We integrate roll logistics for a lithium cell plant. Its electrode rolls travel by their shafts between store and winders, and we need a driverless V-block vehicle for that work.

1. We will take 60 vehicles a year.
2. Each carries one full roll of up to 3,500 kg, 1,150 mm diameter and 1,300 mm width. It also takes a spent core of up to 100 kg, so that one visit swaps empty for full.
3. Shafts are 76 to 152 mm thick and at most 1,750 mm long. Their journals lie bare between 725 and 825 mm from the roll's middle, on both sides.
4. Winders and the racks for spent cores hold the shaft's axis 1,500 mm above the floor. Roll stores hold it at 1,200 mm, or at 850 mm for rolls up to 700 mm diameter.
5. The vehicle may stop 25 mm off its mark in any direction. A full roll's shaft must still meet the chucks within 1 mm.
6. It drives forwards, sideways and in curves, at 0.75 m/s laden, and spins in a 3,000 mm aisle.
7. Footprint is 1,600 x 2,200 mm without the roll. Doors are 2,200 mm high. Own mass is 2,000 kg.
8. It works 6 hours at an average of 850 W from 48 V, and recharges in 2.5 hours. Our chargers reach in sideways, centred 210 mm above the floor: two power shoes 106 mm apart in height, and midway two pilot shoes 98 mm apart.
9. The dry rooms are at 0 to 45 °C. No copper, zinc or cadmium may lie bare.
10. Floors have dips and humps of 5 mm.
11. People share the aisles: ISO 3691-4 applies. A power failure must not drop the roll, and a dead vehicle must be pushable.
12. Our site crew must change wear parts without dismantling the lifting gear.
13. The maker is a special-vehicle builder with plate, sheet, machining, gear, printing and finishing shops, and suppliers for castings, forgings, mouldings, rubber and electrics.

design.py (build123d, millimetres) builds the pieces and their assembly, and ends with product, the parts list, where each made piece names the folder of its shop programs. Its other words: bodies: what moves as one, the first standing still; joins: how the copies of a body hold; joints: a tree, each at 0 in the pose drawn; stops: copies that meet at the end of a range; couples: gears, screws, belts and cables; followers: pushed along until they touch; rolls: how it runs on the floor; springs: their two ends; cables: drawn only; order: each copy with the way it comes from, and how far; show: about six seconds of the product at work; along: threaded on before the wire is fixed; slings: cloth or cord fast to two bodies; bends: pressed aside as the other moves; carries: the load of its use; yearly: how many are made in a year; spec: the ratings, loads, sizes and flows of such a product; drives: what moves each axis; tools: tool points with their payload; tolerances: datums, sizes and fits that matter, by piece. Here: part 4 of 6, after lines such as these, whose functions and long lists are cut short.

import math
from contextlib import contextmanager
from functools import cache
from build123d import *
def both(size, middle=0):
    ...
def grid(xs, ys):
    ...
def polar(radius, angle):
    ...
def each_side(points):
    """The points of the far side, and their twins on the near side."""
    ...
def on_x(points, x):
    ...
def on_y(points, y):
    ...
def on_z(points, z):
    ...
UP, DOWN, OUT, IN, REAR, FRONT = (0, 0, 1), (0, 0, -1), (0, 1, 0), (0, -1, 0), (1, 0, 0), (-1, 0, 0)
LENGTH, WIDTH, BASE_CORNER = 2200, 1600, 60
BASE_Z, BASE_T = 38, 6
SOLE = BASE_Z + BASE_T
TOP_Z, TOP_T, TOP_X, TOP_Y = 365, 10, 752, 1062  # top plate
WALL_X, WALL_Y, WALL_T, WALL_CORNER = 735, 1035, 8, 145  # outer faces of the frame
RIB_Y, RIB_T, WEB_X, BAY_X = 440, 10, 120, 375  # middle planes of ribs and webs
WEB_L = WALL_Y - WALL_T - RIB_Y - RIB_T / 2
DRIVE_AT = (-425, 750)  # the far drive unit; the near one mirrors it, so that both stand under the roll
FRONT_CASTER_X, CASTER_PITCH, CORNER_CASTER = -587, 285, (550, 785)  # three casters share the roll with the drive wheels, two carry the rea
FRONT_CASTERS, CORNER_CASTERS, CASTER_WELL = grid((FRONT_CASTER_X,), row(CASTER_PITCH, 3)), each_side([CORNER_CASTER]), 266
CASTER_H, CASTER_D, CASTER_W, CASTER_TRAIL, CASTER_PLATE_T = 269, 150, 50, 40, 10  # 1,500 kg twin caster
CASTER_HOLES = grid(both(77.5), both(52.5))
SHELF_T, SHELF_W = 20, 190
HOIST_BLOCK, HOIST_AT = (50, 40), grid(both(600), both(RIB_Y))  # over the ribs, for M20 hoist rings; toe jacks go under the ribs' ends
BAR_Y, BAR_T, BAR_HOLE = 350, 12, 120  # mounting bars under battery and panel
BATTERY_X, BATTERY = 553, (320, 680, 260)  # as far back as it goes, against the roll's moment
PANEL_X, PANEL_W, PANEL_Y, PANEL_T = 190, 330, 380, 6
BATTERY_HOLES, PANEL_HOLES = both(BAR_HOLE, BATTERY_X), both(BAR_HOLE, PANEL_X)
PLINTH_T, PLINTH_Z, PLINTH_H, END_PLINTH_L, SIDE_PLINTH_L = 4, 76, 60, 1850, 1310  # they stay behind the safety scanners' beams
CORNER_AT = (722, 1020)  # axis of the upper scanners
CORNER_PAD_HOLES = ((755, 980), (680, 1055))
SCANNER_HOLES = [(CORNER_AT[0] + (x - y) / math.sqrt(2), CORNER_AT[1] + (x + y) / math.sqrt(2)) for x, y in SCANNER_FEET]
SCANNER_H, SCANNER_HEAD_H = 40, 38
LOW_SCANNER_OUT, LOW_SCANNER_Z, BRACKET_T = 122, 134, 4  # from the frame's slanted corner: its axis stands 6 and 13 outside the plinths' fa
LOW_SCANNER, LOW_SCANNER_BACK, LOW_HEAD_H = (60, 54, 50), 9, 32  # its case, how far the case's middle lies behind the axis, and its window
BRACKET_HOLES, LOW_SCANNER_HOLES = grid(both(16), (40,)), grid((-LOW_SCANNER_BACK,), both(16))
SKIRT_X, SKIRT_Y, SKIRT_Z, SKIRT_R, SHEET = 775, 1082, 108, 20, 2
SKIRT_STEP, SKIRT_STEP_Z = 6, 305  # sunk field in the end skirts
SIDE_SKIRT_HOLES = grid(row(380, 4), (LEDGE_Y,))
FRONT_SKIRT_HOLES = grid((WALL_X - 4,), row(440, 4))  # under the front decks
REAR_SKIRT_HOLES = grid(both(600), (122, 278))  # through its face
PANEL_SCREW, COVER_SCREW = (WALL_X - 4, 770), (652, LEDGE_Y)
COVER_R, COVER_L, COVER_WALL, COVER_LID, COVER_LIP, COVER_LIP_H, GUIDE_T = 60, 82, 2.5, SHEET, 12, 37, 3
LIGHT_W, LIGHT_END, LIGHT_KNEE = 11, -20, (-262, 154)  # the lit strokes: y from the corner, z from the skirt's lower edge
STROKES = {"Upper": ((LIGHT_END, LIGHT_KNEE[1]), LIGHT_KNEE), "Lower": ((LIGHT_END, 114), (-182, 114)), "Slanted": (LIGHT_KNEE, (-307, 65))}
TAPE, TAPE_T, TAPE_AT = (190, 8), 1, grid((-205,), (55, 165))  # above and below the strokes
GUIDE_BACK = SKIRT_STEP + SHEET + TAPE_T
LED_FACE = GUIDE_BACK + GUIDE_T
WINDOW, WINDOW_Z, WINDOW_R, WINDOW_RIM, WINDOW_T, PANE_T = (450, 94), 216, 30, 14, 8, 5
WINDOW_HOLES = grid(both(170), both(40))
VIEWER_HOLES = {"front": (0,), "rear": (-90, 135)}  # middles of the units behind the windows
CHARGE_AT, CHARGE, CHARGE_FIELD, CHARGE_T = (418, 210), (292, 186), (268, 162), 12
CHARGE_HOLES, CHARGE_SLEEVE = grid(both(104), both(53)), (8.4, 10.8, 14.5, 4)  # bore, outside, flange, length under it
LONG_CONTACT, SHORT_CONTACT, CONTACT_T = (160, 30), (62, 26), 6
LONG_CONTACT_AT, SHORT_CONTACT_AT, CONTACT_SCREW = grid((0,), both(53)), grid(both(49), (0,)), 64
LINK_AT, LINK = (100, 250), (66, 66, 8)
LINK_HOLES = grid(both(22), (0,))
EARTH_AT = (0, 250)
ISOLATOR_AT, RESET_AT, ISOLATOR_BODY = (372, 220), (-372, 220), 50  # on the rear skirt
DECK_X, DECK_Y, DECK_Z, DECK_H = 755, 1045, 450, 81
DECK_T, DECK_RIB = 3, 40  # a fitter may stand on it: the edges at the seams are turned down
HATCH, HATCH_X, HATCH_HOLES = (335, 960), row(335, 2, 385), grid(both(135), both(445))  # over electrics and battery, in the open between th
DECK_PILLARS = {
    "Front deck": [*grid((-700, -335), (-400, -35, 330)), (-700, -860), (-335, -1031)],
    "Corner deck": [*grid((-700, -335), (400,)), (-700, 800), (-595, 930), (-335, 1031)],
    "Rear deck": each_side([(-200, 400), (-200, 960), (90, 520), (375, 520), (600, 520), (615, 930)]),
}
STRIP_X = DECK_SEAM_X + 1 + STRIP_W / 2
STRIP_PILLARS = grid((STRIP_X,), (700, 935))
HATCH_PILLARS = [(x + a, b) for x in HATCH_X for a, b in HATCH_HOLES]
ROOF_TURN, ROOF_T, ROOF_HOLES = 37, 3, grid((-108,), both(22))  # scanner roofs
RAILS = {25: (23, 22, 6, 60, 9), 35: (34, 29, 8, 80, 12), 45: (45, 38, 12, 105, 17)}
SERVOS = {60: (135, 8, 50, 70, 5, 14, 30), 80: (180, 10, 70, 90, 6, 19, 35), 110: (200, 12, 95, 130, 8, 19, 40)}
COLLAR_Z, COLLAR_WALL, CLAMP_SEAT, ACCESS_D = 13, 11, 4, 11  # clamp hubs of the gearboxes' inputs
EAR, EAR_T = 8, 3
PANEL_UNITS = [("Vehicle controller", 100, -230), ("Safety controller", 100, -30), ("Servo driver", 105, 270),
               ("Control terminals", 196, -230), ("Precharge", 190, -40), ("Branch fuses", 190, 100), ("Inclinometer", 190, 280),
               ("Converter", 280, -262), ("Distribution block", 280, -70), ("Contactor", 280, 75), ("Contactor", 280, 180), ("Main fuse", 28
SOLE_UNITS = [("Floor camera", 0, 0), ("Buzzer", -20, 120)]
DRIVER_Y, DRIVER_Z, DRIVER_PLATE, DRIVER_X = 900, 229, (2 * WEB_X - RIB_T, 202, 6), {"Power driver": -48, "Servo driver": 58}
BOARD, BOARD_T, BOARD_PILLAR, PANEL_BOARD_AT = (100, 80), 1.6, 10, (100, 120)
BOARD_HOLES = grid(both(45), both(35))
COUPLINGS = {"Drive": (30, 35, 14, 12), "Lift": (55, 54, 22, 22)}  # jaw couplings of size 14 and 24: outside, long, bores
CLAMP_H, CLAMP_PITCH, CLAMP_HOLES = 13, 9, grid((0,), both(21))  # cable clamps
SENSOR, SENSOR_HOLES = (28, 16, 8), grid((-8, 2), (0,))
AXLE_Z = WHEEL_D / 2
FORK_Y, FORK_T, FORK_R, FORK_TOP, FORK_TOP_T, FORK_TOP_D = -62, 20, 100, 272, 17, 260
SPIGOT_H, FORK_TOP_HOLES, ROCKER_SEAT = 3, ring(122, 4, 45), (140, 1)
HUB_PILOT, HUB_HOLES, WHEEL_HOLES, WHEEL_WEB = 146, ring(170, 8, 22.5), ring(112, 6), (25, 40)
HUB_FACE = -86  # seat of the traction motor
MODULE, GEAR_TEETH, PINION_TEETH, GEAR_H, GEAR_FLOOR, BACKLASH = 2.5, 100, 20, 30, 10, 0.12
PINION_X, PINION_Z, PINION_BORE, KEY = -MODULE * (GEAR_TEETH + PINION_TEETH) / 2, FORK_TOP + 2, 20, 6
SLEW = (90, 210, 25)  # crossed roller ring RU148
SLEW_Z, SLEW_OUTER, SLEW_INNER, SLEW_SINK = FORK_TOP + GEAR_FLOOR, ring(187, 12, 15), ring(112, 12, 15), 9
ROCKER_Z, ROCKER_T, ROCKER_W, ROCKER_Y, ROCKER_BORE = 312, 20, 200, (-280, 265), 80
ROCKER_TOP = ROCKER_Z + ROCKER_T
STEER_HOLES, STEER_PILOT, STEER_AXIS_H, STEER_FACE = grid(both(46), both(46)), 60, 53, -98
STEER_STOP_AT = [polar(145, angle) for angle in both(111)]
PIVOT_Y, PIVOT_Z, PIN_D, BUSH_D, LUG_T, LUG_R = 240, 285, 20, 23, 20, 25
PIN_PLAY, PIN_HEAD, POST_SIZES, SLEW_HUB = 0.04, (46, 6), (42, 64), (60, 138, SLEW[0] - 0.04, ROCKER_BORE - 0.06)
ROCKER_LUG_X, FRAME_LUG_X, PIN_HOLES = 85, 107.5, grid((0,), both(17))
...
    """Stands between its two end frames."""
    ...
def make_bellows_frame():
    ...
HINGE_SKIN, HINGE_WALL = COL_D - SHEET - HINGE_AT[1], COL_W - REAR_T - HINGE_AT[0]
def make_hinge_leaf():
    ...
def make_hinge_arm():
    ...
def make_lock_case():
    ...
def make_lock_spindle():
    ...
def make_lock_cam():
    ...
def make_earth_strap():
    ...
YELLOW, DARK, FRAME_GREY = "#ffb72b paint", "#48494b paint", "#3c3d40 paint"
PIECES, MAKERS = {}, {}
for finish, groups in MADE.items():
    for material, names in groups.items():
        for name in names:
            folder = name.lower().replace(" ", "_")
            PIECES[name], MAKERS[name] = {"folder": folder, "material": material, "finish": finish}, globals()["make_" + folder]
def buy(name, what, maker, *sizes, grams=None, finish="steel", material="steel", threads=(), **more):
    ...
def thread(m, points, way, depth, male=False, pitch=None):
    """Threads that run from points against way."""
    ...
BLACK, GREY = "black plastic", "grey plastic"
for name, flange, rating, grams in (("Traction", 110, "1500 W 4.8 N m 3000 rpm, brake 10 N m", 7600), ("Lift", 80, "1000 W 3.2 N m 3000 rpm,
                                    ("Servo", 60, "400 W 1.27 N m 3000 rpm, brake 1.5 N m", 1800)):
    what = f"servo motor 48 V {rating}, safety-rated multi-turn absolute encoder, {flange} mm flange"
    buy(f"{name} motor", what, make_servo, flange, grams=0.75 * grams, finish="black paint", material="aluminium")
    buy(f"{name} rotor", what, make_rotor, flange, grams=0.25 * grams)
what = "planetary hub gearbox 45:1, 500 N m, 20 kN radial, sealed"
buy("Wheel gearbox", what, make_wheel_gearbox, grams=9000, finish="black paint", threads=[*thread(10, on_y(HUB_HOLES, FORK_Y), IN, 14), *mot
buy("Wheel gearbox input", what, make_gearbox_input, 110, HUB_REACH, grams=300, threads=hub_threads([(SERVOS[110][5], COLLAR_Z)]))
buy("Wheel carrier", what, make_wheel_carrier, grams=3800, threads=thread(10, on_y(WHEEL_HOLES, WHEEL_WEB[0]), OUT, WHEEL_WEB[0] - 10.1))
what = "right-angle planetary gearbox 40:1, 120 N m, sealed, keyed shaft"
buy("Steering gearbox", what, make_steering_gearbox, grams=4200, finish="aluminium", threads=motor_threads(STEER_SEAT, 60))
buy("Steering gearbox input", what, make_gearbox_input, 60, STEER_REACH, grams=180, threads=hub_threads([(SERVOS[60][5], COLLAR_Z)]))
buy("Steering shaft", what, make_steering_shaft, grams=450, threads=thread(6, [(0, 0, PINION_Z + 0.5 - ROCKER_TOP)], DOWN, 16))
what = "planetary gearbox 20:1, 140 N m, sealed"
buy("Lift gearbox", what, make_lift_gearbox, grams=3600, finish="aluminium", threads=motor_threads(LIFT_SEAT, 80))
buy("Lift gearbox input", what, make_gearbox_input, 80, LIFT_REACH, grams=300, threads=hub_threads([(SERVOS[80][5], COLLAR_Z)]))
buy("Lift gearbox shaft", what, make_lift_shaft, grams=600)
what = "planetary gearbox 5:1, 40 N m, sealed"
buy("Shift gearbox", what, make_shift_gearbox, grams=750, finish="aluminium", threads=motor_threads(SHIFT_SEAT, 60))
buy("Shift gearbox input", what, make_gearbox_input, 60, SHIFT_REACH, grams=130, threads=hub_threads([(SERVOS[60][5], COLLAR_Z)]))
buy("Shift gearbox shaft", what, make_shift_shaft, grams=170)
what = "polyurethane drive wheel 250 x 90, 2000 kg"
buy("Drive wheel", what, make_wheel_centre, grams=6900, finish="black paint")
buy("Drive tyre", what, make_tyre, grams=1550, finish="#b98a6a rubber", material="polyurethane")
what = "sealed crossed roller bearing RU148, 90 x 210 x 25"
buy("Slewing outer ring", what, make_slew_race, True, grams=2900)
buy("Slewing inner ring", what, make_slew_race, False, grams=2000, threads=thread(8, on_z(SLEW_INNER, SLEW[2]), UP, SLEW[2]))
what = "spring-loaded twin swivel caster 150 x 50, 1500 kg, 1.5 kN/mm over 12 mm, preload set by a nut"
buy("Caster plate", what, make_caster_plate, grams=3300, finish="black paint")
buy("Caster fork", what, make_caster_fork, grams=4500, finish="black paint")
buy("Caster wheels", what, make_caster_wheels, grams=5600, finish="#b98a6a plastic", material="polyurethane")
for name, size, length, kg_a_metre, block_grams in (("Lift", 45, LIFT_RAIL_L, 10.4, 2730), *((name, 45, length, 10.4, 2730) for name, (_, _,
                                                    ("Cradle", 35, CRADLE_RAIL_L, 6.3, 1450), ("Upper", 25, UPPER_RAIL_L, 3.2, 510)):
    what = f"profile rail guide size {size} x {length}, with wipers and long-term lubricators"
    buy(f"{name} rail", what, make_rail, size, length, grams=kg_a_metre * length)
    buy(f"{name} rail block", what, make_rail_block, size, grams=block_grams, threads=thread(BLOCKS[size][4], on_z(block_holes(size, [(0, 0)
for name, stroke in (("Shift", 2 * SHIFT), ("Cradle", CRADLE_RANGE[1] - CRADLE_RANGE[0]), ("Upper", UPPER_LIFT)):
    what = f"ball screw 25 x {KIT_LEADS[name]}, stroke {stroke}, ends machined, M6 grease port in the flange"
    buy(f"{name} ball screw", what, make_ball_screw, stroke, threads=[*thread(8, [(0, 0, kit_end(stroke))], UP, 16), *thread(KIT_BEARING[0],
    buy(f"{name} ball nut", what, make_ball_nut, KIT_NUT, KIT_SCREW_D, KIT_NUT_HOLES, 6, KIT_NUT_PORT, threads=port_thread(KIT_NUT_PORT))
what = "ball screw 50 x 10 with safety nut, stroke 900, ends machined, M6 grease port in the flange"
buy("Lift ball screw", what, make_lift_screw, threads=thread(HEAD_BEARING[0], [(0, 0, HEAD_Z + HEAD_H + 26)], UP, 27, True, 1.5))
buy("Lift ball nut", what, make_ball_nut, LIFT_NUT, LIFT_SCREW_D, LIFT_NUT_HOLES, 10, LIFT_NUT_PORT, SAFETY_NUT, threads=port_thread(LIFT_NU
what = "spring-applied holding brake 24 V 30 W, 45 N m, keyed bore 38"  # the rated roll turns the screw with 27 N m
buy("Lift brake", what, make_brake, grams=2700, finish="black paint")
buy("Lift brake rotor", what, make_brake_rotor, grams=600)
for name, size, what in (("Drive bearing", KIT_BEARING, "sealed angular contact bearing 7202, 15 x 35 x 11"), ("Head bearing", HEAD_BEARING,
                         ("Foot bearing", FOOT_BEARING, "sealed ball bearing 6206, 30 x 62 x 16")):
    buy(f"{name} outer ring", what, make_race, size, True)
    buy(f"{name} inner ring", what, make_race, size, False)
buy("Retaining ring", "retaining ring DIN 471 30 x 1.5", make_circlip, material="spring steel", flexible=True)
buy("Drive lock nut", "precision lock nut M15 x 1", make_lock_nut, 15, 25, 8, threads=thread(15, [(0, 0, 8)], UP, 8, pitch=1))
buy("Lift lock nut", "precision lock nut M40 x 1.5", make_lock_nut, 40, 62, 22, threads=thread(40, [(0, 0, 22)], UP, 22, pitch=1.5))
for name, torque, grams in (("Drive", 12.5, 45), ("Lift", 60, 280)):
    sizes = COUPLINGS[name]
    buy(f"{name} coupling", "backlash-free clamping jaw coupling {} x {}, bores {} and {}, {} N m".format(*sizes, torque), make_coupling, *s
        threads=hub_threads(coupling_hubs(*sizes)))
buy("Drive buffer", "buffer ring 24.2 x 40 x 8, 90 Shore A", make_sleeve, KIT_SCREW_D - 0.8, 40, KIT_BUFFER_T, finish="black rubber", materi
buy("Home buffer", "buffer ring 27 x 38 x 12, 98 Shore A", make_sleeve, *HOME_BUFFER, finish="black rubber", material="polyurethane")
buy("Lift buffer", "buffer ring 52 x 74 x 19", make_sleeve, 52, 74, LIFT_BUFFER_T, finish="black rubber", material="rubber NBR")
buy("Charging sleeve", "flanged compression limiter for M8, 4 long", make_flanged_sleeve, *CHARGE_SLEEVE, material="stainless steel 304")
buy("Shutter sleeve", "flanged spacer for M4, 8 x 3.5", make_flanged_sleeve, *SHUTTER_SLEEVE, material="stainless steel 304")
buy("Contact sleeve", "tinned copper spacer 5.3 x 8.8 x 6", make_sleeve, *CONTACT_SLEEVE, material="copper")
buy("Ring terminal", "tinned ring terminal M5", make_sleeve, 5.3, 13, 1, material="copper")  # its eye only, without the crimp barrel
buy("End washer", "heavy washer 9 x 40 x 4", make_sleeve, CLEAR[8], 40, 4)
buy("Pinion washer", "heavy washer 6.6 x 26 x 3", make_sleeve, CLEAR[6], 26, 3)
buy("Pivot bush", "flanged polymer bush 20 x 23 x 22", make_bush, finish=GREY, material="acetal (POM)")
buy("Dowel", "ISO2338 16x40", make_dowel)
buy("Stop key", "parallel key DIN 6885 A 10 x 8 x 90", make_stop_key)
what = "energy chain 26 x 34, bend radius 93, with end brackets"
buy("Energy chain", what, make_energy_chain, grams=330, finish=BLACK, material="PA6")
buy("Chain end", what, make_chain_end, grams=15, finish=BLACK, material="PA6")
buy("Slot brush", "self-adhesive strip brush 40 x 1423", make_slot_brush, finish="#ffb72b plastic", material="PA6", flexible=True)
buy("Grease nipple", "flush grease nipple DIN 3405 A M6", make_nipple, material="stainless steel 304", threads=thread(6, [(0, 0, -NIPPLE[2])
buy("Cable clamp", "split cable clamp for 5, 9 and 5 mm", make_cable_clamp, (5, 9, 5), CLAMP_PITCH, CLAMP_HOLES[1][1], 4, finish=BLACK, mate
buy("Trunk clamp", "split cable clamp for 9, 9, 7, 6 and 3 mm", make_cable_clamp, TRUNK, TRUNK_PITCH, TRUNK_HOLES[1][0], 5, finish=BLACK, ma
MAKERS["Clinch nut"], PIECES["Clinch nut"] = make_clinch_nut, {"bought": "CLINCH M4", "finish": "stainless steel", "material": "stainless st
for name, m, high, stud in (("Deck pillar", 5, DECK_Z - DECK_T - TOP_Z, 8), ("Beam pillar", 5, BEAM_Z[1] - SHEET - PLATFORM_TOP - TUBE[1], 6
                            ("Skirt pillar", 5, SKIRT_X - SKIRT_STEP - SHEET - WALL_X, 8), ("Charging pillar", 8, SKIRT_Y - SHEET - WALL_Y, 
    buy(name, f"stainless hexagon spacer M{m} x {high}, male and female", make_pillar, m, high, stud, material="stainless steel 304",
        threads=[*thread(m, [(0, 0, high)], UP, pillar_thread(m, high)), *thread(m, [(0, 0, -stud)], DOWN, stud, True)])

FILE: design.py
for name, what, grams, finish in (
        ("Power driver", "servo driver 48 V 40 A, 100 A peak, CANopen, safe stop 1 and torque off, safe encoder output, two brake outputs", 900, "black paint"),
        ("Servo driver", "servo driver 48 V 12 A, 36 A peak, CANopen, safe stop 1 and torque off, safe encoder output, brake output", 350, "black paint"),
        ("Vehicle controller", "vehicle controller 24 V 40 W with CANopen and Ethernet", 1400, "aluminium"), ("Safety controller", "two-channel safety controller 24 V with speed and position monitor", 600, "yellow plastic"),
        ("Converter", "DC/DC converter 48 V to 24 V 20 A", 800, "aluminium"), ("Distribution block", "distribution block 48 V 200 A with fuses of 2 x 63, 2 x 50 and 3 x 16 A", 700, GREY),
        ("Precharge", "precharge relay 48 V with a 22 ohm 100 W resistor, 24 V coil", 220, "aluminium"), ("Control terminals", "fused terminal strip for 24 V and CANopen", 200, GREY),
        ("Column fuses", "distribution block 48 V with fuses of 40 and 2 x 16 A, and terminals for the control and safety cables", 350, GREY),
        ("Contactor", "contactor 48 V 200 A, 24 V coil with suppressor", 450, BLACK), ("Main fuse", "fuse 200 A 80 V in its holder", 180, BLACK),
        ("Branch fuses", "fuse holder 80 V with 80 A for charging, 15 A for the converter and 5 A for the precharge", 160, BLACK),
        ("Floor camera", "floor code camera 24 V", 200, BLACK), ("Buzzer", "buzzer 24 V 90 dB", 60, BLACK), ("Depth camera", "depth camera 24 V", 180, BLACK),
        ("Status screen", "status screen 24 V", 260, BLACK), ("Radio", "Wi-Fi and 5G radio 24 V with antenna", 220, GREY),
        ("Inclinometer", "two-axis inclinometer 24 V, 10 degrees, resolves 0.001, CANopen", 150, "aluminium")):
    buy(name, what, make_unit, name, grams=grams, finish=finish, material="ABS" if "plastic" in finish else "aluminium")
buy("Battery", "LiFePO4 battery 48 V 125 Ah with protection board and thermistor", make_battery, grams=68000, finish="#2f7d4a paint")
buy("Bumper", "clip-on safety edge 24 V, 30 x 12, switches at 2, 20 overtravel, bent to shape", make_bumper, grams=950, finish="#3f4042 rubber", material="rubber EPDM")
BLUE, SCANNER_GREY = "#1f35e0 plastic", "#4a4b4d plastic"
for name, what, foot, top in (("Navigation scanner", "navigation laser scanner 24 V", 56, 70), ("Deck scanner", "obstacle laser scanner 24 V", 38, 36)):
    buy(name, what, make_scanner_body, grams=600, finish=SCANNER_GREY, material="aluminium")
    buy(f"{name} window", what, make_scanner_head, foot, top, SCANNER_HEAD_H, grams=80, finish=BLUE, material="PC")
what = "safety laser scanner 24 V, 270 degrees"
buy("Safety scanner", what, make_low_scanner, grams=300, finish=SCANNER_GREY, material="aluminium", threads=thread(4, on_z(LOW_SCANNER_HOLES, 0), UP, 10))
buy("Safety scanner window", what, make_scanner_head, 40, 36, LOW_HEAD_H, grams=40, finish=BLUE, material="PC")
buy("Optical link", "optical data link 24 V", make_optical_link, grams=60, finish="#58595b plastic", material="ABS", threads=thread(4, on_z(LINK_HOLES, 0), DOWN, 7))
buy("Window tape", "double-sided foam tape 5 x 1", make_window_tape, finish="black rubber", material="foam")
buy("Foam tape", "double-sided foam tape 8 x 1", make_foam_tape, finish="black rubber", material="foam")
for name, maker, sizes in (*((name, make_bent_led, (STROKES[name][1][0] - LIGHT_W / 2,)) for name in ("Upper", "Lower")), ("Slanted", make_straight_led, ())):
    buy(f"{name} LED strip", f"dotless COB LED strip 24 V on an unsleeved flexible circuit, 12 x 2, 6 W a metre, cut for the {name.lower()} stroke", maker, *sizes, finish="white plastic", material="polyimide")
for name, what, knob, high, grams, finish in (("Stop button", "emergency stop button 22 mm, two break contacts", 38, 19, 60, "#e01010 plastic"),
                                              ("Reset button", "reset push button 22 mm", 28, 14, 40, "blue plastic")):
    buy(name, what, make_panel_switch, knob, high, grams=grams, finish=finish, material="PA6", threads=thread(22, [(0, 0, -12)], DOWN, 12, True, 1))
buy("Isolator", "battery isolator switch 48 V 200 A for a 22 mm hole", make_isolator, grams=220, finish="red plastic", material="PA6", threads=thread(22, [(0, 0, 11)], UP, 11, True, 1))
buy("Switch nut", "ring nut M22 x 1", make_lock_nut, 22, 30, 5, finish=BLACK, material="PA6", threads=thread(22, [(0, 0, 5)], UP, 5, pitch=1))
buy("Limit switch", "inductive limit switch 24 V", make_sensor, grams=15, finish=BLACK, material="PA6")
buy("Height switch", "two-channel inductive safety switch 24 V", make_sensor, grams=15, finish="yellow plastic", material="PA6")
buy("Shaft sensor", "photoelectric shaft presence sensor 24 V", make_sensor, grams=15, finish=BLACK, material="PA6")
buy("Far load camera", "stereo camera 24 V, right-hand", make_stereo_camera, grams=300, finish=BLACK, material="aluminium", threads=thread(4, on_y(moved(CAMERA_HOLES, -BOX_X[0] - BOX_T, 0), 0), OUT, 10))
buy("Near load camera", "stereo camera 24 V, left-hand", lambda: handed(make_stereo_camera(), True), grams=300, finish=BLACK, material="aluminium",
    threads=thread(4, on_y(moved(CAMERA_HOLES, -BOX_X[0] - BOX_T, 0), 0), IN, 10))
buy("Door pull", "snap-in flush pull 36 x 84", make_snap_in, *PULL, 3, SHEET, 11, finish="#5d5658 plastic", material="ABS")
buy("Lid pull", "snap-in finger pull 17 x 48", make_snap_in, *LID_PULL, 1.5, LID_T, 4.4, finish=BLACK, material="ABS")
buy("Grommet", "cable grommet 3 x 7", make_grommet, finish="grey rubber", material="rubber NBR")
buy("Grease plug", "blanking plug 15", make_grease_plug, finish="#3a3b3d rubber", material="rubber NBR")
UPPER_BELLOWS_L, LOWER_BELLOWS_L = COL_H - UPPER_Z - DARK_Z[1], UPPER_Z + DARK_Z[0]
for name, length, pleats in (("Upper bellows", UPPER_BELLOWS_L, UPPER_PLEATS), ("Lower bellows", LOWER_BELLOWS_L, LOWER_PLEATS)):
    buy(name, "pleated way cover 485 wide, on end frames", make_bellows, length, pleats, grams=600, finish="#48494b fabric", material="fabric")
buy("Bellows frame", "pleated way cover 485 wide, on end frames", make_bellows_frame, finish=DARK, material="aluminium")
buy("Hinge leaf", "concealed cabinet hinge", make_hinge_leaf, material="stainless steel 304", threads=thread(4, on_y(HINGE_DOOR_HOLES, HINGE_SKIN), OUT, 6))
buy("Hinge arm", "concealed cabinet hinge", make_hinge_arm, material="stainless steel 304", threads=thread(4, on_x(HINGE_WALL_HOLES, HINGE_WALL), REAR, 7))
for name, maker, threads in (("case", make_lock_case, thread(19, [(0, 0, CAM_T + 0.1 - LOCK_DEEP)], DOWN, LOCK_DEEP - CAM_T - 0.1, True, 1)), ("cam", make_lock_cam, ()),
                             ("spindle", make_lock_spindle, thread(4, [(0, 0, -LOCK_DEEP)], DOWN, 8))):
    buy(f"Lock {name}", "quarter-turn cam lock with detent", maker, finish="chrome", material="stainless steel 304", threads=threads)
buy("Lock nut", "ring nut M19 x 1", make_lock_nut, 19, 27, 4, material="stainless steel 304", threads=thread(19, [(0, 0, 4)], UP, 4, pitch=1))
buy("Earth strap", "conductive earthing strap", make_earth_strap, finish="black rubber", material="rubber NR")

# ---------------------------------------------------------------- places, bodies, joins and order of assembly

PLACES, BODIES, JOINS, ORDER = {}, {"frame": []}, [], []
JOINTS, COUPLES, DRIVES, STOPS, SPRINGS, SLINGS, BENDS, FOLLOWERS, TOOLS, WHEELS, CABLES = ([] for _ in range(11))
STANDARD = {"Cap": "ISO4762", "Button": "ISO7380", "Countersunk": "ISO10642", "Hex": "ISO4017"}
BENCHES = [ORDER]


class Station:
    """A subassembly's own frame. On the near side it is mirrored; each piece there is symmetric about one of its own planes, or has a mirrored twin."""

    def __init__(self, place=Location(), body="frame", near=False):
        self.place, self.body, self.near = place, body, near

    def sub(self, place=Location(), body=None):
        return Station(self.place * place, body or self.body, self.near)

    def unmirrored(self):
        """For bought parts that have only one hand."""
        return Station(at(self.point((0, 0, 0)), self.way(REAR), self.way(UP)), self.body)

    def way(self, way):
        x, y, z = (Location(self.place.position).inverse() * self.place * Pos(*way)).position
        return tuple(round(v, 6) for v in (x, -y if self.near else y, z))

    def point(self, point):
        x, y, z = (self.place * Pos(*point)).position
        return tuple(round(v, 3) for v in (x, -y if self.near else y, z))

    def set(self, piece, place=Location(), body=None, plane="Y"):
        """Gives the piece a copy; plane names the axis along which it is symmetric."""
        own = self.sub(place)
        up, along = (DOWN if self.near and plane == "Z" else UP), (FRONT if self.near and plane == "X" else REAR)
        piece = piece.replace("Far", "Near") if self.near else piece
        PLACES.setdefault(piece, []).append(at(own.point((0, 0, 0)), own.way(along), own.way(up)))
        name = f"{piece}-{len(PLACES[piece])}"
        BODIES.setdefault(body or self.body, []).append(name)
        return name

    def step(self, names, way, travel, **more):
        BENCHES[-1].append({"put": list(names), "from": self.way(way), "travel": travel, **more})

    def fit(self, piece, place, way, travel, welds=(), body=None, plane="Y", **joins):
        name = self.set(piece, place, body, plane)
        self.step([name], way, travel)
        JOINS.extend([name, other, "weld"] for other in welds)
        JOINS.extend([name, other, how] for how, other in joins.items())
        return name

    def fit_each(self, piece, places, way, travel, welds=(), body=None, plane="Y"):
        names = [self.set(piece, place, body, plane) for place in places]
        self.step(names, way, travel)
        JOINS.extend([name, other, "weld"] for name in names for other in welds)
        return names

    def screws(self, head, m, length, points, way, body=None, travel=None, lock=True):
        """Screws come with a patch of thread lock, but not those next to plastics that it would crack."""
        piece = f"{head} screw M{m}x{length}" + ", thread lock" * lock
        MAKERS[piece], PIECES[piece] = lambda: make_bolt(m, length) if head == "Hex" else make_screw(head, m, length), {"bought": f"{STANDARD[head]} M{m}x{length}", "finish": "blackened steel", "material": "steel"}
        return self.fit_each(piece, [facing(p, way) for p in points], way, travel or length + 5, body=body)

    def nuts(self, m, points, way):
        piece = f"Nut M{m}"
        MAKERS[piece], PIECES[piece] = lambda: make_nut(m), {"bought": f"ISO4032 M{m}", "finish": "stainless steel", "material": "stainless steel 304"}
        return self.fit_each(piece, [facing(p, way) for p in points], way, 2 * m)

    @contextmanager
    def bench(self, name, way, travel, **more):
        """What is fitted inside is built aside, and then put in as one."""
        name = f"{name} {sum(step.get('group', '').startswith(name) for step in GROUPS) + 1}"
        GROUPS.append({"group": name, "steps": []})
        BENCHES[-1].append(GROUPS[-1])
        BENCHES.append(GROUPS[-1]["steps"])
        yield
        BENCHES.pop()
        self.step([f"@{name}"], way, travel, **more)

    def joint(self, name, kind, point, axis, **more):
        """A joint that carries the body of the same name on this station's body."""
        JOINTS.append({"name": name, "type": kind, "on": self.body, "moves": name, "at": self.point(point), "axis": self.way(axis), **more})
        return self.sub(body=name)


GROUPS = []


def then(way, travel):
    """Carries the last step's way on, outward, by one more straight move."""
    step = BENCHES[-1][-1]
    step.setdefault("path", [tuple(v * step["travel"] for v in step["from"])]).append(tuple(v * travel for v in way))


def fit_unit(station, unit, place, *moves):
    """moves: the rest of its way out, where something lies over it."""
    own = station.sub(place)
    own.fit(unit, Location(), UP, 60)
    for move in moves:
        then(*move)
    own.screws("Cap", 4, 8, on_z(ear_holes(unit), EAR_T), UP, lock=PIECES[unit]["material"] != "ABS")
    for move in moves:
        then(*move)


def fit_board(station, place):
    own = station.sub(place)
    own.fit_each("Board pillar", [Pos(x, y) for x, y in BOARD_HOLES], UP, 20)
    own.fit("IO board", Pos(0, 0, BOARD_PILLAR), UP, 30)
    own.screws("Button", 3, 6, on_z(BOARD_HOLES, BOARD_PILLAR + BOARD_T), UP)


def fit_switch(station, piece, place, panel):
    own = station.sub(place)
    own.fit(piece, Location(), UP, 60)
    own.fit("Switch nut", at((0, 0, -panel), REAR, DOWN), DOWN, 40)


def fit_sensor(station, piece, place):
    own = station.sub(place)
    own.fit(piece, Location(), UP, 15)
    own.screws("Cap", 3, 12, on_z(SENSOR_HOLES, SENSOR[2]), UP)

def fit_keys(station, keys, y, way, holder):
    for place in key_places(keys, y, way):
        station.fit("Stop key", place, way, 15, press=holder)


def fit_clinch_nuts(station, points, way, sheet):
    for point in points:
        station.fit("Clinch nut", facing(point, way), way, 8, press=sheet)


def fit_nipple(nut, port):
    """nut: the station on the ball nut's flange."""
    nut.fit("Grease nipple", facing(*port), port[1], 30)


def fit_trunk_clamp(station, point, z, way):
    station.fit("Trunk clamp", at((*point, z), OUT, way), way, 20, plane="X")
    station.screws("Button", 5, 20, on_z(moved(TRUNK_HOLES, *point), z + way[2] * CLAMP_H), way)


def fit_rail(station, name, size, length, screw_length):
    _, high, m, _, sink = RAILS[size]
    station.fit(f"{name} rail", Location(), UP, 80)
    station.screws("Cap", m, screw_length, on_z(grid(rail_holes(size, length), (0,)), high - sink), UP, travel=200)


def fit_servo(station, kind, flange, screw_length, rotor_body, travel=50):
    """The station stands on the motor's face, +z along its shaft."""
    names = station.set(f"{kind} motor"), station.set(f"{kind} rotor", body=rotor_body)
    station.step(names, DOWN, travel)
    station.screws("Cap", SERVOS[flange][4], screw_length, on_z(servo_holes(flange), -SERVOS[flange][1]), DOWN)
    return names


def fit_clamp_screw(station, shaft, z, travel):
    m, r = clamp_sizes(shaft)
    station.screws("Cap", m, 16 if m == 6 else 12, [(r, CLAMP_SEAT, z)], OUT, travel=travel)


def fit_coupling(station, name, place, travel):
    own = station.sub(place).unmirrored()
    with own.bench("coupling", DOWN, travel):
        coupling = own.fit(f"{name} coupling", Location(), UP, 10)
        for shaft, z in coupling_hubs(*COUPLINGS[name]):
            fit_clamp_screw(own, shaft, z, 40)
    return coupling


def fit_bearing(station, name, z, turning, way, travel):
    rings = station.set(f"{name} outer ring", Pos(0, 0, z)), station.set(f"{name} inner ring", Pos(0, 0, z), turning)
    station.step(rings, way, travel)
    return rings


def fit_geared_servo(kit, spindle, joint):
    """Gearbox and motor in the place of a motor; gives the motor, and the shaft that the coupling grips."""
    rotor = kit.joint(f"{joint} rotor", "hinge", (0, 0, -SHIFT_GEAR_L), UP)
    face = at((0, 0, -SHIFT_GEAR_L), FRONT)
    box = kit.set("Shift gearbox"), rotor.set("Shift gearbox input", face), spindle.set("Shift gearbox shaft")
    kit.step(box, DOWN, 50)
    for x, y in servo_holes(60):
        kit.screws("Cap", 5, 20, [(x, y, -SERVOS[60][1])], DOWN, travel=22)
        then(kit.way(Vector(x, y).normalized()), 30)
    motor = fit_servo(kit.sub(Pos(0, 0, -SHIFT_GEAR_L) * Rot(0, 0, -90)), "Servo", 60, 16, rotor.body)
    fit_clamp_screw(rotor.sub(face), SERVOS[60][5], COLLAR_Z, 60)
    JOINS.append([box[1], motor[1], "clamp"])
    COUPLES.append({"follows": rotor.body, "drive": spindle.body, "ratio": SHIFT_RATIO, "between": [box[1], box[2]], "unit": True})
    return motor, box[2]


def fit_screw_drive(kit, kind, stroke, travel, joint, speed, plug, way, distance):
    """Motor, coupling, bearings and ball screw of a small axis. travel: the nut's place as drawn; plug: how the motor is turned, or None with a gearbox."""
    spindle = kit.joint(f"{joint} screw", "hinge", (0, 0, KIT_L), UP)
    nut_z, end = KIT_HOME + travel, kit_end(stroke)
    with kit.bench("screw drive", way, distance):
        kit.fit("Drive housing", Location(), UP, 10)
        with kit.bench("small spindle", UP, 70):
            screw = spindle.fit(f"{kind} ball screw", Location(), UP, 10)
            cap = kit.fit("Bearing cap", Pos(0, 0, KIT_L), DOWN, 70)
            for k in (1, 2):
                JOINS.append([fit_bearing(kit, "Drive bearing", KIT_L - k * KIT_BEARING[2], spindle.body, DOWN, 60)[1], screw, "press"])
            spindle.fit("Drive lock nut", at((0, 0, KIT_L - 2 * KIT_BEARING[2]), REAR, DOWN), DOWN, 40)
        kit.screws("Countersunk", 5, 16, on_z(KIT_CAP_HOLES, KIT_L + KIT_CAP_T), UP)
        first = kit.fit("Home buffer", Pos(0, 0, KIT_L + KIT_CAP_T), UP, end, glue=cap)
        with kit.bench("small nut", UP, end):  # run on from its transfer sleeve
            kit.fit("Nut block", Pos(0, 0, nut_z + KIT_NUT[2]), UP, 10, body=joint)
            nut = kit.fit(f"{kind} ball nut", Pos(0, 0, nut_z), DOWN, 60, body=joint)
            kit.screws("Cap", 6, 20, on_z(KIT_NUT_HOLES, nut_z), DOWN, joint)
        COUPLES.append({"follows": spindle.body, "drive": joint, "ratio": -360 / KIT_LEADS[kind], "between": [screw, nut], "unit": True})
        last = spindle.fit("Drive buffer", Pos(0, 0, end - KIT_BUFFER_T), UP, 20, press=screw)
        spindle.fit("End washer", Pos(0, 0, end), UP, 10)
        spindle.screws("Cap", 8, 16, [(0, 0, end + 4)], UP)
        coupling = fit_coupling(spindle, "Drive", Pos(0, 0, 14), 60)
        if plug is None:
            (motor, output), rated, peak = fit_geared_servo(kit, spindle, joint), 5000, 8500  # the drivers limit the torque to what clamp hubs and bearings carry
        else:
            motor = fit_servo(kit.sub(Rot(0, 0, plug)), "Servo", 60, 20, spindle.body)
            output, rated, peak = motor[1], 7000 // KIT_LEADS[kind], 5300
        JOINS.extend([coupling, shaft, "clamp"] for shaft in (screw, output))
    kit.screws("Cap", 6, 50, on_x(KIT_HOLES, KIT_SEAT + KIT_GRIP), REAR, travel=300)
    fit_nipple(kit.sub(Pos(0, 0, nut_z), joint), KIT_NUT_PORT)
    DRIVES.append({"joint": joint, "by": list(motor), "rated": rated, "peak": peak, "speed": speed, "brake": True})
    for buffer, reach in ((first, -travel), (last, stroke - travel)):
        STOPS.append({"joint": joint, "at": reach, "between": [nut, buffer]})


def weld_chassis(frame):
    halves, sides = [frame, frame.sub(Rot(0, 0, 180))], [frame, Station(near=True)]
    base = frame.fit("Base plate", Pos(0, 0, BASE_Z), UP, 50)
    frame.fit_each("Mount bar", [Pos(x, y, SOLE) for x, y in grid((PANEL_X, BATTERY_X), both(BAR_Y))], UP, 50, [base])
    ribs = frame.fit_each("Rib", [Pos(0, y, SOLE) for y in (RIB_Y, -RIB_Y)], UP, 330, [base])
    bays = frame.fit_each("Bay web", [Pos(x, 0, SOLE) for x in both(BAY_X)], UP, 330, [base, *ribs])
    webs = [side.fit_each("Rail web", [Pos(x, RIB_Y + RIB_T / 2 + WEB_L / 2, SOLE) for x in both(WEB_X)], UP, 330, [base, rib]) for side, rib in zip(sides, ribs)]
    shelves = ([side.fit("Corner shelf", Pos(*CORNER_CASTER, CASTER_H), UP, 100, own[1:]) for side, own in zip(sides, webs)],
               frame.fit_each("Middle shelf", [at((x, y, CASTER_H), FRONT) for x, y in FRONT_CASTERS], UP, 100, bays[:1]))
    uprights = [*ribs, *bays, *webs[0], *webs[1]]
    for half, side, rib, own_webs, own_shelves in zip(halves, sides, ribs, webs, shelves):
        side.fit("Driver plate", Pos(0, DRIVER_Y - DRIVER_PLATE[2] / 2, DRIVER_Z), UP, 240, own_webs)
        end = half.fit("End wall", Pos(WALL_X - WALL_T / 2, 0, SOLE), REAR, 100, [base, *ribs, *own_shelves])
        wall = half.fit("Side wall", Pos(0, WALL_Y, SOLE), OUT, 200, [base, *own_webs])
        half.fit("End plinth", at((WALL_X, 0, PLINTH_Z), IN), REAR, 80, [end])
        half.fit("Side plinth", Pos(0, WALL_Y, PLINTH_Z), OUT, 80, [wall])
        unit = side.sub(Pos(*DRIVE_AT))
        unit.fit_each("Frame lug", [Pos(x, PIVOT_Y, PIVOT_Z) for x in both(FRAME_LUG_X)], UP, 120, [wall], plane="X")
        unit.fit_each("Stop shelf", [Pos(x, y, STOP_SHELF_Z) for x, y in SPRING_AT], UP, 100, [rib], plane="X")
        uprights += [end, wall]
    top = frame.fit("Top plate", Pos(0, 0, TOP_Z - TOP_T), UP, 50, uprights)
    frame.fit_each("Hoist block", [Pos(x, y, TOP_Z) for x, y in HOIST_AT], UP, 50, [top])
    for name, (x, y, _, _) in SHIFT_RAILS.items():
        frame.fit_each(f"{name} seat", [at((x, side * y, TOP_Z + SHIFT_SEAT_T), OUT) for side in (1, -1)], UP, 50, [top])
    frame.fit("Riser", Pos(*SHIFT_KIT_AT[:2], SHIFT_KIT_AT[2] + KIT_SEAT), UP, 50, [top])
    return halves


def fit_caster(frame, x, y, name):
    own = frame.sub(Pos(x, y, CASTER_H))
    axle = (CASTER_TRAIL, 0, CASTER_D / 2 - CASTER_H)
    fork = own.joint(f"{name} swivel", "hinge", (0, 0, -35), UP)
    wheel = fork.joint(f"{name} wheel", "hinge", axle, OUT)
    names = own.set("Caster plate"), fork.set("Caster fork"), wheel.set("Caster wheels", Pos(*axle))
    own.step(names, DOWN, 280)
    for way, holes in ((IN, CASTER_HOLES[::2]), (OUT, CASTER_HOLES[1::2])):
        own.screws("Hex", 12, 25, on_z(holes, -CASTER_PLATE_T), DOWN)
        then(way, 35)
        then(DOWN, CASTER_H)
    WHEELS.append([wheel.body, names[2]])


def drive_station(hand, body="frame"):
    """hand: 1 far, -1 near. Its y points outboard."""
    return Station(at((DRIVE_AT[0], hand * DRIVE_AT[1], 0), (hand, 0, 0)), body)


def fit_drive_unit(hand, name):
    """The steering drive stands in front on both sides: for the near one, the rocker is turned over and the fork's top half round."""
    unit = drive_station(hand)
    rocker = unit.joint(f"{name} suspension", "hinge", (0, PIVOT_Y, PIVOT_Z), FRONT, range=[0, ROCK])
    fork = rocker.joint(f"{name} steering", "hinge", (0, 0, SLEW_Z + SLEW[2] / 2), UP, range=[-95, 95])
    axle = fork.sub(Pos(0, 0, AXLE_Z))
    wheel = axle.joint(f"{name} wheel", "hinge", (0, 0, 0), OUT)
    rotor = axle.joint(f"{name} traction rotor", "hinge", (0, HUB_FACE, 0), OUT)
    gearbox = rocker.sub(Pos(hand * PINION_X, 0, ROCKER_TOP))
    pinion = gearbox.joint(f"{name} pinion", "hinge", (0, 0, 0), UP)
    steer_rotor = gearbox.joint(f"{name} steering rotor", "hinge", (0, STEER_FACE, STEER_AXIS_H), OUT)
    hub_motor, steer_motor = at((0, HUB_FACE, 0), UP, OUT), at((0, STEER_FACE, STEER_AXIS_H), REAR, OUT)
    mesh = Rot(0, 0, 180 / PINION_TEETH)
    with unit.bench("drive unit", UP, 450):
        top = fork.fit("Fork top", at((0, 0, FORK_TOP), (hand, 0, 0)), UP, 10)
        axle.fit("Fork leg", Pos(0, FORK_Y, 0), DOWN, 30, [top])
        gear = fork.fit("Ring gear", Pos(0, 0, FORK_TOP), UP, 40)
        unit.step([fork.set("Slewing outer ring", Pos(0, 0, SLEW_Z)), rocker.set("Slewing inner ring", Pos(0, 0, SLEW_Z))], UP, 40)
        fork.screws("Cap", 8, 40, on_z(SLEW_OUTER, SLEW_Z + SLEW[2] - SLEW_SINK), UP)
        hub = axle.set("Wheel gearbox"), rotor.set("Wheel gearbox input", hub_motor), wheel.set("Wheel carrier")
        unit.step(hub, OUT, 230)
        axle.screws("Cap", 10, 35, on_y(HUB_HOLES, FORK_Y - FORK_T), IN)
        rim = wheel.set("Drive wheel"), wheel.set("Drive tyre")
        unit.step(rim, OUT, 190)
        wheel.screws("Cap", 10, 25, on_y(WHEEL_HOLES, WHEEL_WEB[1]), OUT)
        traction = fit_servo(axle.sub(hub_motor), "Traction", 110, 25, rotor.body)
        fit_clamp_screw(rotor.sub(hub_motor), SERVOS[110][5], COLLAR_Z, 130)
        rocker.fit("Slew hub", Pos(0, 0, SLEW_Z + SLEW[2]), UP, 30)
        with unit.bench("rocker", UP, 80):
            plate = rocker.fit("Rocker", Pos(0, 0, ROCKER_Z) if hand > 0 else at((0, 0, ROCKER_TOP), FRONT, DOWN), UP, 10)
            lugs = rocker.fit_each("Rocker lug", [Pos(x, PIVOT_Y, PIVOT_Z) for x in both(ROCKER_LUG_X)], DOWN, 30, [plate])
            rocker.fit_each("Steering stop", [Pos(hand * x, y, ROCKER_Z) for x, y in STEER_STOP_AT], DOWN, 30, [plate])
            for lug, side in zip(lugs, (-1, 1)):
                rocker.fit("Pivot bush", facing((side * (ROCKER_LUG_X + LUG_T / 2), PIVOT_Y, PIVOT_Z), (side, 0, 0)), (side, 0, 0), 30, press=lug)
        rocker.screws("Cap", 8, 40, on_z(SLEW_INNER, ROCKER_TOP - ROCKER_SEAT[1]), UP)
        with unit.bench("steering gearbox", UP, 90):
            box = gearbox.set("Steering gearbox"), steer_rotor.set("Steering gearbox input", steer_motor), pinion.set("Steering shaft", mesh)
            unit.step(box, UP, 10)
            steering = fit_servo(gearbox.sub(steer_motor * Rot(0, 0, 90 + 90 * hand)), "Servo", 60, 16, steer_rotor.body)
            fit_clamp_screw(steer_rotor.sub(steer_motor), SERVOS[60][5], COLLAR_Z, 60)
            small = pinion.fit("Pinion", Pos(0, 0, PINION_Z - ROCKER_TOP) * mesh, DOWN, 50)
            pinion.fit("Pinion washer", Pos(0, 0, PINION_Z - ROCKER_TOP - 3), DOWN, 20)
            pinion.screws("Cap", 6, 16, [(0, 0, PINION_Z - ROCKER_TOP - 3)], DOWN)
        gearbox.screws("Cap", 6, 25, on_z(STEER_HOLES, 10), UP)
    JOINS.extend([[hub[1], traction[1], "clamp"], [box[1], steering[1], "clamp"]])
    for side in (-1, 1):
        pin = unit.sub(at((side * (FRAME_LUG_X + LUG_T / 2), PIVOT_Y, PIVOT_Z), OUT, (side, 0, 0)))
        pin.fit("Pivot pin", Location(), UP, 46)
        then(UP, 200)
        pin.screws("Cap", 5, 16, on_z(PIN_HOLES, PIN_HEAD[1]), UP, travel=20)
        then(UP, 200)
    springs = unit.fit_each("Suspension spring", [Pos(x, y, ROCKER_TOP) for x, y in SPRING_AT], UP, 100)
    posts = unit.fit_each("Spring post", [Pos(x, y, STOP_SHELF_Z) for x, y in SPRING_AT], UP, 140)
    unit.screws("Cap", 12, 40, on_z(SPRING_AT, STOP_SHELF_Z - SHELF_T), DOWN, travel=STOP_SHELF_Z)
    for spring, (x, y) in zip(springs, SPRING_AT):
        SPRINGS.append({"copy": spring, "from": [rocker.body, unit.point((x, y, ROCKER_TOP))], "to": ["frame", unit.point((x, y, ROCKER_TOP + SPRING[2]))]})
    STOPS.append({"joint": rocker.body, "at": ROCK, "between": [plate, posts[0]]})
    COUPLES.extend([
        {"follows": rotor.body, "drive": wheel.body, "ratio": WHEEL_RATIO, "between": [hub[1], hub[2]], "unit": True},
        {"follows": pinion.body, "drive": fork.body, "ratio": -GEAR_TEETH / PINION_TEETH, "between": [small, gear]},
        {"follows": steer_rotor.body, "drive": pinion.body, "ratio": STEER_RATIO, "between": [box[1], box[2]], "unit": True}])
    DRIVES.extend([{"joint": wheel.body, "by": list(traction), "rated": 195, "peak": 480, "speed": 400, "brake": True},
                   {"joint": fork.body, "by": list(steering), "rated": 215, "peak": 540, "speed": 60, "brake": True}])
    WHEELS.append([wheel.body, rim[1]])


def fit_chassis_electrics(frame):
    frame.fit("Earth strap", Pos(*EARTH_AT, BASE_Z), DOWN, 30)
    frame.screws("Button", 5, 10, [(*EARTH_AT, BASE_Z - 3)], DOWN)
    for unit, x, y in SOLE_UNITS:
        fit_unit(frame, unit, Pos(x, y, SOLE), (FRONT, PANEL_X), (UP, 400))
    for side in (frame, Station(near=True)):
        for unit, x in DRIVER_X.items():
            fit_unit(side, unit, at((x, DRIVER_Y, DRIVER_Z), FRONT, OUT), (side.way(OUT), 160))
        fit_trunk_clamp(side, TRUNK_FIXED, TOP_Z, UP)
    panel = frame.sub(Pos(0, 0, SOLE + BAR_T + PANEL_T))
    with frame.bench("electrics", UP, 400):
        panel.fit("Electrics panel", Pos(0, 0, -PANEL_T), UP, 10)
        for unit, x, y in PANEL_UNITS:
            fit_unit(panel, unit, Pos(x, y))
        fit_board(panel, Pos(*PANEL_BOARD_AT))
    panel.screws("Cap", 8, 16, on_z(grid(PANEL_HOLES, both(BAR_Y)), 0), UP)
    frame.fit("Battery", Pos(BATTERY_X, 0, SOLE + BAR_T), UP, 400)
    frame.screws("Cap", 8, 16, on_z(grid(BATTERY_HOLES, both(BAR_Y)), SOLE + BAR_T + 5), UP)


def fit_bumpers(half):
    half.fit("Bumper", Pos(0, 0, BASE_Z + BASE_T / 2), REAR, WIDTH / 2, clamp="Base plate-1")
    for own in (half, Station(half.place, near=True)):
        own.fit("Corner pad", Pos(*CORNER_AT, SOLE + BASE_T / 2), UP, 20, plane="Z")
        own.screws("Button", 5, 12, on_z(CORNER_PAD_HOLES, SOLE + BASE_T), UP)


def fit_skirts(half, rear):
    """The end, the side and the two corners of one half; the rear half's side is the far one."""
    low = half.sub(low_scanner_place())
    low.fit("Scanner bracket", Location(), REAR, 60)
    low.screws("Cap", 6, 12, on_x(BRACKET_HOLES, BRACKET_T), REAR)
    low.step([low.set("Safety scanner", Pos(LOW_SCANNER_OUT, 0, 0)), low.set("Safety scanner window", at((LOW_SCANNER_OUT, 0, -LOW_SCANNER[2]), REAR, DOWN))], REAR, 100)
    low.screws("Cap", 4, 12, on_z(moved(LOW_SCANNER_HOLES, LOW_SCANNER_OUT, 0), BRACKET_T), UP)
    for unit, y in zip(("Status screen", "Radio") if rear else ("Depth camera",), VIEWER_HOLES["rear" if rear else "front"]):
        fit_unit(half, unit, at((WALL_X, y, WINDOW_Z), DOWN, REAR))

    window = half.sub(at((SKIRT_X - SKIRT_STEP, 0, WINDOW_Z), OUT, REAR))
    if rear:
        half.fit_each("Skirt pillar", [facing(p, REAR) for p in on_x(REAR_SKIRT_HOLES, WALL_X)], REAR, 50)
    with half.bench("end skirt", REAR, 80):
        skirt = half.fit("Rear skirt" if rear else "Front skirt", Pos(SKIRT_X, 0, SKIRT_Z), REAR, 10)
        window.fit("Window frame", Location(), UP, 20)
        window.screws("Button", 4, 8, on_z(WINDOW_HOLES, -SHEET), DOWN)
        tape = window.fit("Window tape", Location(), UP, 20, glue=skirt)
        window.fit("Window pane", Pos(0, 0, TAPE_T), UP, 20, glue=tape)
        if rear:
            isolator = half.sub(at((SKIRT_X - SKIRT_STEP, *ISOLATOR_AT), OUT, REAR))
            isolator.fit("Isolator", Pos(0, 0, -SHEET), DOWN, 40)
            isolator.fit("Switch nut", Location(), UP, 40)
            fit_switch(half, "Reset button", facing((SKIRT_X - SKIRT_STEP, *RESET_AT), REAR), SHEET)

    if rear:
        half.screws("Button", 5, 10, on_x(REAR_SKIRT_HOLES, SKIRT_X - SKIRT_STEP), REAR)
        half.fit("Side skirt", Pos(0, SKIRT_Y, SKIRT_Z), OUT, 80)
    else:
        half.screws("Button", 5, 10, on_z(FRONT_SKIRT_HOLES, TOP_Z + SHEET), UP)
        plate, link = (half.sub(at((-x, SKIRT_Y, z), FRONT, OUT)) for x, z in (CHARGE_AT, LINK_AT))
        plate.fit_each("Charging pillar", [Pos(x, y, WALL_Y - SKIRT_Y) for x, y in CHARGE_HOLES], UP, 70)
        with half.bench("charging skirt", OUT, 80):
            half.fit("Charging skirt", Pos(0, SKIRT_Y, SKIRT_Z), OUT, 10)
            link.fit("Optical link", Location(), UP, 20)
            link.screws("Button", 4, 8, on_z(LINK_HOLES, -SHEET), DOWN, lock=False)
        with plate.bench("charging plate", UP, 40):
            plate.fit("Charging plate", Location(), UP, 10)
            for piece, places in (("Power contact", LONG_CONTACT_AT), ("Pilot contact", SHORT_CONTACT_AT)):
                plate.fit_each(piece, [at((x, y, CHARGE_T - CONTACT_T), FRONT if x > 0 else REAR) for x, y in places], UP, 20)
            plate.screws("Countersunk", 5, 20, on_z(contact_screws(), CHARGE_T), UP)
            for piece, z in (("Contact sleeve", 0), ("Ring terminal", -1)):
                plate.fit_each(piece, [Pos(x, y, z) for x, y in contact_screws()], DOWN, 20)
            plate.nuts(5, on_z(contact_screws(), -1), DOWN)
        plate.fit_each("Charging sleeve", [Pos(x, y) for x, y in CHARGE_HOLES], UP, 20)
        plate.screws("Button", 8, 20, on_z(CHARGE_HOLES, CHARGE_SLEEVE[3] + 1), UP)  # their heads stay under the plastic, 2.6 behind the contacts
    half.screws("Button", 5, 10, on_z(SIDE_SKIRT_HOLES, TOP_Z + SHEET), UP)

    for own, cover, hand in ((half, "Scanner corner", "A"), (Station(half.place, near=True), "Plain corner", "B")):
        corner = own.sub(Pos(SKIRT_X, SKIRT_Y, SKIRT_Z))
        with own.bench("corner panel", REAR, 150):
            panel = corner.fit(f"Corner panel {hand}", Location(), UP, 10)
            tapes = [corner.fit("Foam tape", Pos(-GUIDE_BACK, y, z), FRONT, 60, glue=panel) for y, z in TAPE_AT]
            guide = corner.fit(f"Light guide {hand}", Location(), FRONT, 60)
            JOINS.extend([guide, tape, "glue"] for tape in tapes)
            for name, ((y0, z0), (y1, z1)) in STROKES.items():
                place = Pos(0, 0, z0) if z0 == z1 else Pos(-LED_FACE, y0, z0) * Rot(math.degrees(math.atan2(z1 - z0, y1 - y0)), 0, 0)
                corner.fit(f"{name} LED strip", place, FRONT, 60, plane="Z", glue=guide)
        corner.fit(cover, Location(), REAR, 45)
        then(own.way(OUT), 120)
        own.screws("Button", 5, 10, on_z([PANEL_SCREW, COVER_SCREW, *(() if own.near else (SCANNER_HOLES[0], CORNER_AT))], TOP_Z + COVER_LID), UP)
    kind = "Deck scanner" if rear else "Navigation scanner"
    own.step([own.set(kind, Pos(*CORNER_AT, TOP_Z + COVER_LID) * Rot(0, 0, 45)), own.set(f"{kind} window", Pos(*CORNER_AT, TOP_Z + COVER_LID + SCANNER_H))], UP, 100)
    own.screws("Cap", 5, 45, on_z(SCANNER_HOLES, TOP_Z + COVER_LID + SCANNER_H - 6), UP)


def fit_deck(frame):
    for name, points in DECK_PILLARS.items():
        frame.fit_each("Deck pillar", [Pos(x, y, TOP_Z) for x, y in points], UP, 100)
        with frame.bench("deck", UP, 120):
            frame.fit(name, Pos(0, 0, DECK_Z), UP, 10)
            for turn in {"Corner deck": (180,), "Rear deck": (0,)}.get(name, ()):
                roof = frame.sub(Pos(0, 0, DECK_Z) * roof_place(turn))
                roof.fit("Scanner roof", Location(), UP, 10)
                roof.screws("Countersunk", 4, 12, on_z(ROOF_HOLES, ROOF_T), UP)
                roof.nuts(4, on_z(ROOF_HOLES, -DECK_T), DOWN)
        frame.screws("Button", 5, 10, on_z(points, DECK_Z), UP)
    pillars = [*HATCH_PILLARS, *each_side(STRIP_PILLARS)]
    frame.fit_each("Deck pillar", [Pos(x, y, TOP_Z) for x, y in pillars], UP, 100)
    frame.fit_each("Deck hatch", [Pos(x, 0, DECK_Z) for x in HATCH_X], UP, 120)
    frame.fit_each("Deck strip", [at((STRIP_X, 0, DECK_Z), way) for way in (REAR, FRONT)], UP, 30)
    frame.screws("Button", 5, 10, on_z(pillars, DECK_Z), UP)


def fit_shutter(side, name):
    own = side.sub(Pos(*LIFT_AXIS, DECK_Z))
    moving = own.joint(f"{name} shutter", "slide", (0, 0, SHUTTER_T / 2), OUT, range=list(both(SHUTTER_TRAVEL)), holds_by="load")
    shutter = moving.fit("Motor shutter", Pos(0, 0, SHUTTER_T / 2), UP, 20, plane="Z")
    sleeves = own.fit_each("Shutter sleeve", [Pos(x, y) for x, y in SHUTTER_GUIDES], UP, 15)
    own.screws("Button", 4, 8, on_z(SHUTTER_GUIDES, SHUTTER_SLEEVE[3] + 1), UP)
    STOPS.extend({"joint": moving.body, "at": end, "between": [shutter, sleeves[0]]} for end in both(SHUTTER_TRAVEL))
    FOLLOWERS.append({"joint": moving.body, "between": [shutter, f"Lift motor-{len(FOLLOWERS) + 1}"], "pushed": True})


def fit_shift(frame):
    platform = frame.joint("side shift", "slide", (*SHIFT_BLOCKS[0], PLATFORM_Z), OUT, range=[-SHIFT, SHIFT])
    for name, (x, y, length, blocks) in SHIFT_RAILS.items():
        for side in (1, -1):
            rail = frame.sub(at((x, side * y, TOP_Z + SHIFT_SEAT_T), (0, side, 0)))
            fit_rail(rail, name, 45, length, 40)
            for along in blocks[::-1]:
                rail.fit(f"{name} rail block", Pos(along, 0), FRONT, length, body=platform.body)
    fit_screw_drive(frame.sub(at(SHIFT_KIT_AT, UP, OUT)), "Shift", 2 * SHIFT, SHIFT, platform.body, 20, None, REAR, 100)
    return platform


def fit_platform(platform):
    sides = [Station(body=platform.body, near=near) for near in (False, True)]
    for side in sides:
        with side.bench("platform plate", UP, 120):
            plate = side.fit("Platform plate", Pos(*COLUMN_AT[:2], PLATFORM_Z + PLATE_T / 2), UP, 10, plane="Z")
            for x, y in moved(FOOT_DOWELS, *COLUMN_AT[:2]):  # while the bare plate lies flat on the press's bed
                side.fit("Dowel", Pos(x, y, PLATFORM_TOP - DOWEL_DEEP), UP, 30, press=plate)
            side.fit_each("Clamp pillar", [facing(p, DOWN) for p in on_z(moved(TRUNK_HOLES, *TRUNK_MOVING), PLATFORM_Z)], DOWN, 20)
            fit_trunk_clamp(side, TRUNK_MOVING, PLATFORM_Z - TRUNK_PILLAR, DOWN)
        side.screws("Cap", 10, 40, on_z(block_holes(45, SHIFT_BLOCKS), PLATFORM_TOP), UP)
    platform.screws("Cap", 6, 35, on_z(SHIFT_NUT_HOLES, PLATFORM_TOP), UP)
    platform.fit("Front tube", Pos(TUBE_X, 0, PLATFORM_TOP + TUBE[1] / 2), UP, 80)
    platform.screws("Cap", 12, 25, on_z(each_side(TUBE_BOLTS), PLATFORM_TOP + TUBE[2]), UP, travel=80)
    return sides


def weld_column(column):
    outer = SPINE_Y + SPINE_T
    foot = column.fit("Column foot", Pos(0, 0, -FOOT_T / 2), UP, 10, plane="Z")
    web = column.fit("Far spine", Pos(0, SPINE_Y + SPINE_T / 2, 0), UP, 50, [foot])
    for piece, z in (("Lower pad", LOWER_Z), ("Head pad", HEAD_Z)):
        pad = column.fit(piece, Pos(SCREW_AT[0], outer + PAD_T / 2, z), OUT, 60, [web], plane="X")
    column.fit_each("Upper seat", [at((x, SPINE_Y - UPPER_SEAT[1], UPPER_Z + UPPER_RAIL_Z), UP, IN) for x in UPPER_RAIL_X], IN, 60, [web])
    tubes = column.fit_each("Mast tube", [Pos(x, outer + MAST[1] / 2, 0) for x in MAST_X], OUT, 220, [foot, web])
    for x, tube in zip(MAST_X, tubes):
        column.fit("Lift seat", at((x, RAIL_Y, LIFT_RAIL_Z), UP, OUT), OUT, 160, [tube])
    column.fit_each("Switch bracket", [limit_place(z) for z in (*LIMIT_Z, HEIGHT_Z)], REAR, 40, [tubes[1]])
    panel = column.fit("Front panel", Pos(FACE_X, sum(FACE_Y) / 2, COL_H / 2), FRONT, 40, [foot, tubes[0]])
    column.fit("Far rear wall", Pos(COL_W, 0, 0), REAR, 60, [foot, web])
    fit_keys(column.sub(Pos(SCREW_AT[0], 0, HEAD_Z)), HEAD_KEYS, outer + PAD_T, OUT, pad)
    return panel


def limit_place(z):
    return at((MAST_X[1] + MAST[0] / 2 + SWITCH_BRACKET_T, LIMIT_Y, z), OUT, REAR)

def fit_lift_drive(column, arm, name):
    axis = column.sub(Pos(*SCREW_AT))
    spindle = axis.joint(f"{name} lift screw", "hinge", (0, 0, HEAD_Z), UP)
    rotor = axis.joint(f"{name} lift rotor", "hinge", (0, 0, LOWER_Z - GEARBOX_L), UP)
    motor_place = Pos(0, 0, LOWER_Z - GEARBOX_L)
    with column.bench("lift drive", UP, 180, path=[column.way((0, 0, 180)), column.way((0, 250, 0))]):
        screw, nut = spindle.set("Lift ball screw"), axis.set("Lift ball nut", Pos(0, 0, LIFT_NUT_Z), arm.body, "X")
        axis.step([screw, nut], UP, 10)
        fit_nipple(axis.sub(Pos(0, 0, LIFT_NUT_Z), arm.body), LIFT_NUT_PORT)
        axis.fit("Lift nut block", Pos(0, 0, NUT_BLOCK_Z), UP, 1100, body=arm.body, plane="X")
        axis.screws("Cap", 10, 35, on_z(LIFT_NUT_HOLES, LIFT_NUT_Z), DOWN, arm.body)
        with axis.bench("head housing", UP, 130):
            head = axis.fit("Head housing", Pos(0, 0, HEAD_Z), UP, 10, plane="X")
            upper = axis.fit("Lift buffer", Pos(0, 0, HEAD_Z - LIFT_BUFFER_T), DOWN, 20, glue=head)
        for k in (2, 1):
            JOINS.append([fit_bearing(axis, "Head bearing", HEAD_Z + HEAD_H - k * HEAD_BEARING[2], spindle.body, UP, 80)[1], screw, "press"])
        axis.fit("Head cap", Pos(0, 0, HEAD_Z + HEAD_H), UP, 40)
        axis.screws("Cap", 8, 20, on_z(HEAD_CAP_HOLES, HEAD_Z + HEAD_H + HEAD_CAP_T), UP)
        spindle.fit("Lift lock nut", Pos(0, 0, HEAD_Z + HEAD_H), UP, 40)
        with axis.bench("lower housing", DOWN, 130):
            axis.fit("Lower housing", Pos(0, 0, LOWER_Z), DOWN, 10, plane="X")
            JOINS.append([fit_bearing(axis, "Foot bearing", FOOT_BEARING_Z, spindle.body, UP, 40)[1], screw, "press"])
            brake = axis.set("Lift brake", Pos(0, 0, BRAKE_Z)), spindle.set("Lift brake rotor", Pos(0, 0, BRAKE_Z))
            axis.step(brake, UP, 30)
            axis.screws("Cap", 8, 60, on_z(HEAD_CAP_HOLES, BRAKE_Z + BRAKE_H), UP)
            lower = axis.fit("Lift buffer", Pos(0, 0, BRAKE_Z + BRAKE_H), UP, 20, glue=brake[0])
        spindle.fit("Retaining ring", Pos(0, 0, FOOT_BEARING_Z), DOWN, 110, clamp=screw)
        coupling = fit_coupling(spindle, "Lift", Pos(0, 0, LOWER_Z + 16), 80)
        case, sun = axis.sub(Pos(0, 0, LOWER_Z)).unmirrored(), rotor.unmirrored().sub(motor_place)
        box = case.set("Lift gearbox"), sun.set("Lift gearbox input"), spindle.set("Lift gearbox shaft", Pos(0, 0, LOWER_Z))
        axis.step(box, DOWN, 50)
        axis.screws("Cap", 8, 25, on_z(GEARBOX_HOLES, LOWER_Z - GEARBOX_FLANGE_T), DOWN)
        motor = fit_servo(axis.sub(motor_place), "Lift", 80, 20, rotor.body)
        fit_clamp_screw(sun, SERVOS[80][5], COLLAR_Z, 80)
    for z, holes in ((LOWER_Z, LOWER_HOLES), (HEAD_Z, HEAD_HOLES)):
        axis.screws("Cap", 12, 50, on_y(moved(holes, 0, z), EAR_H - HOUSING_R), OUT)
    JOINS.extend([[coupling, screw, "clamp"], [coupling, box[2], "clamp"], [box[1], motor[1], "clamp"]])
    COUPLES.extend([{"follows": spindle.body, "drive": arm.body, "ratio": -360 / LIFT_LEAD, "between": [screw, nut], "unit": True},
                    {"follows": rotor.body, "drive": spindle.body, "ratio": LIFT_RATIO, "between": [box[1], box[2]], "unit": True}])
    DRIVES.append({"joint": arm.body, "by": list(motor), "rated": 33000, "peak": 60000, "speed": 25, "brake": True})  # the driver limits the peak to what the coupling carries
    STOPS.extend([{"joint": arm.body, "at": 0, "between": [nut, lower]}, {"joint": arm.body, "at": LIFT, "between": [nut, upper]}])


def fit_liners(station, notch, y):
    for side in (-1, 1):
        x, z = flank(notch, side, LINER_START)
        along = polar(1, 90 - side * (90 - VEE))
        station.fit("Liner", at((x, y, z), (along[0], 0, along[1]), flank_way(side)), flank_way(side), 20)
        station.screws("Countersunk", 5, 16, liner_holes(notch, side, y, LINER_T), flank_way(side))
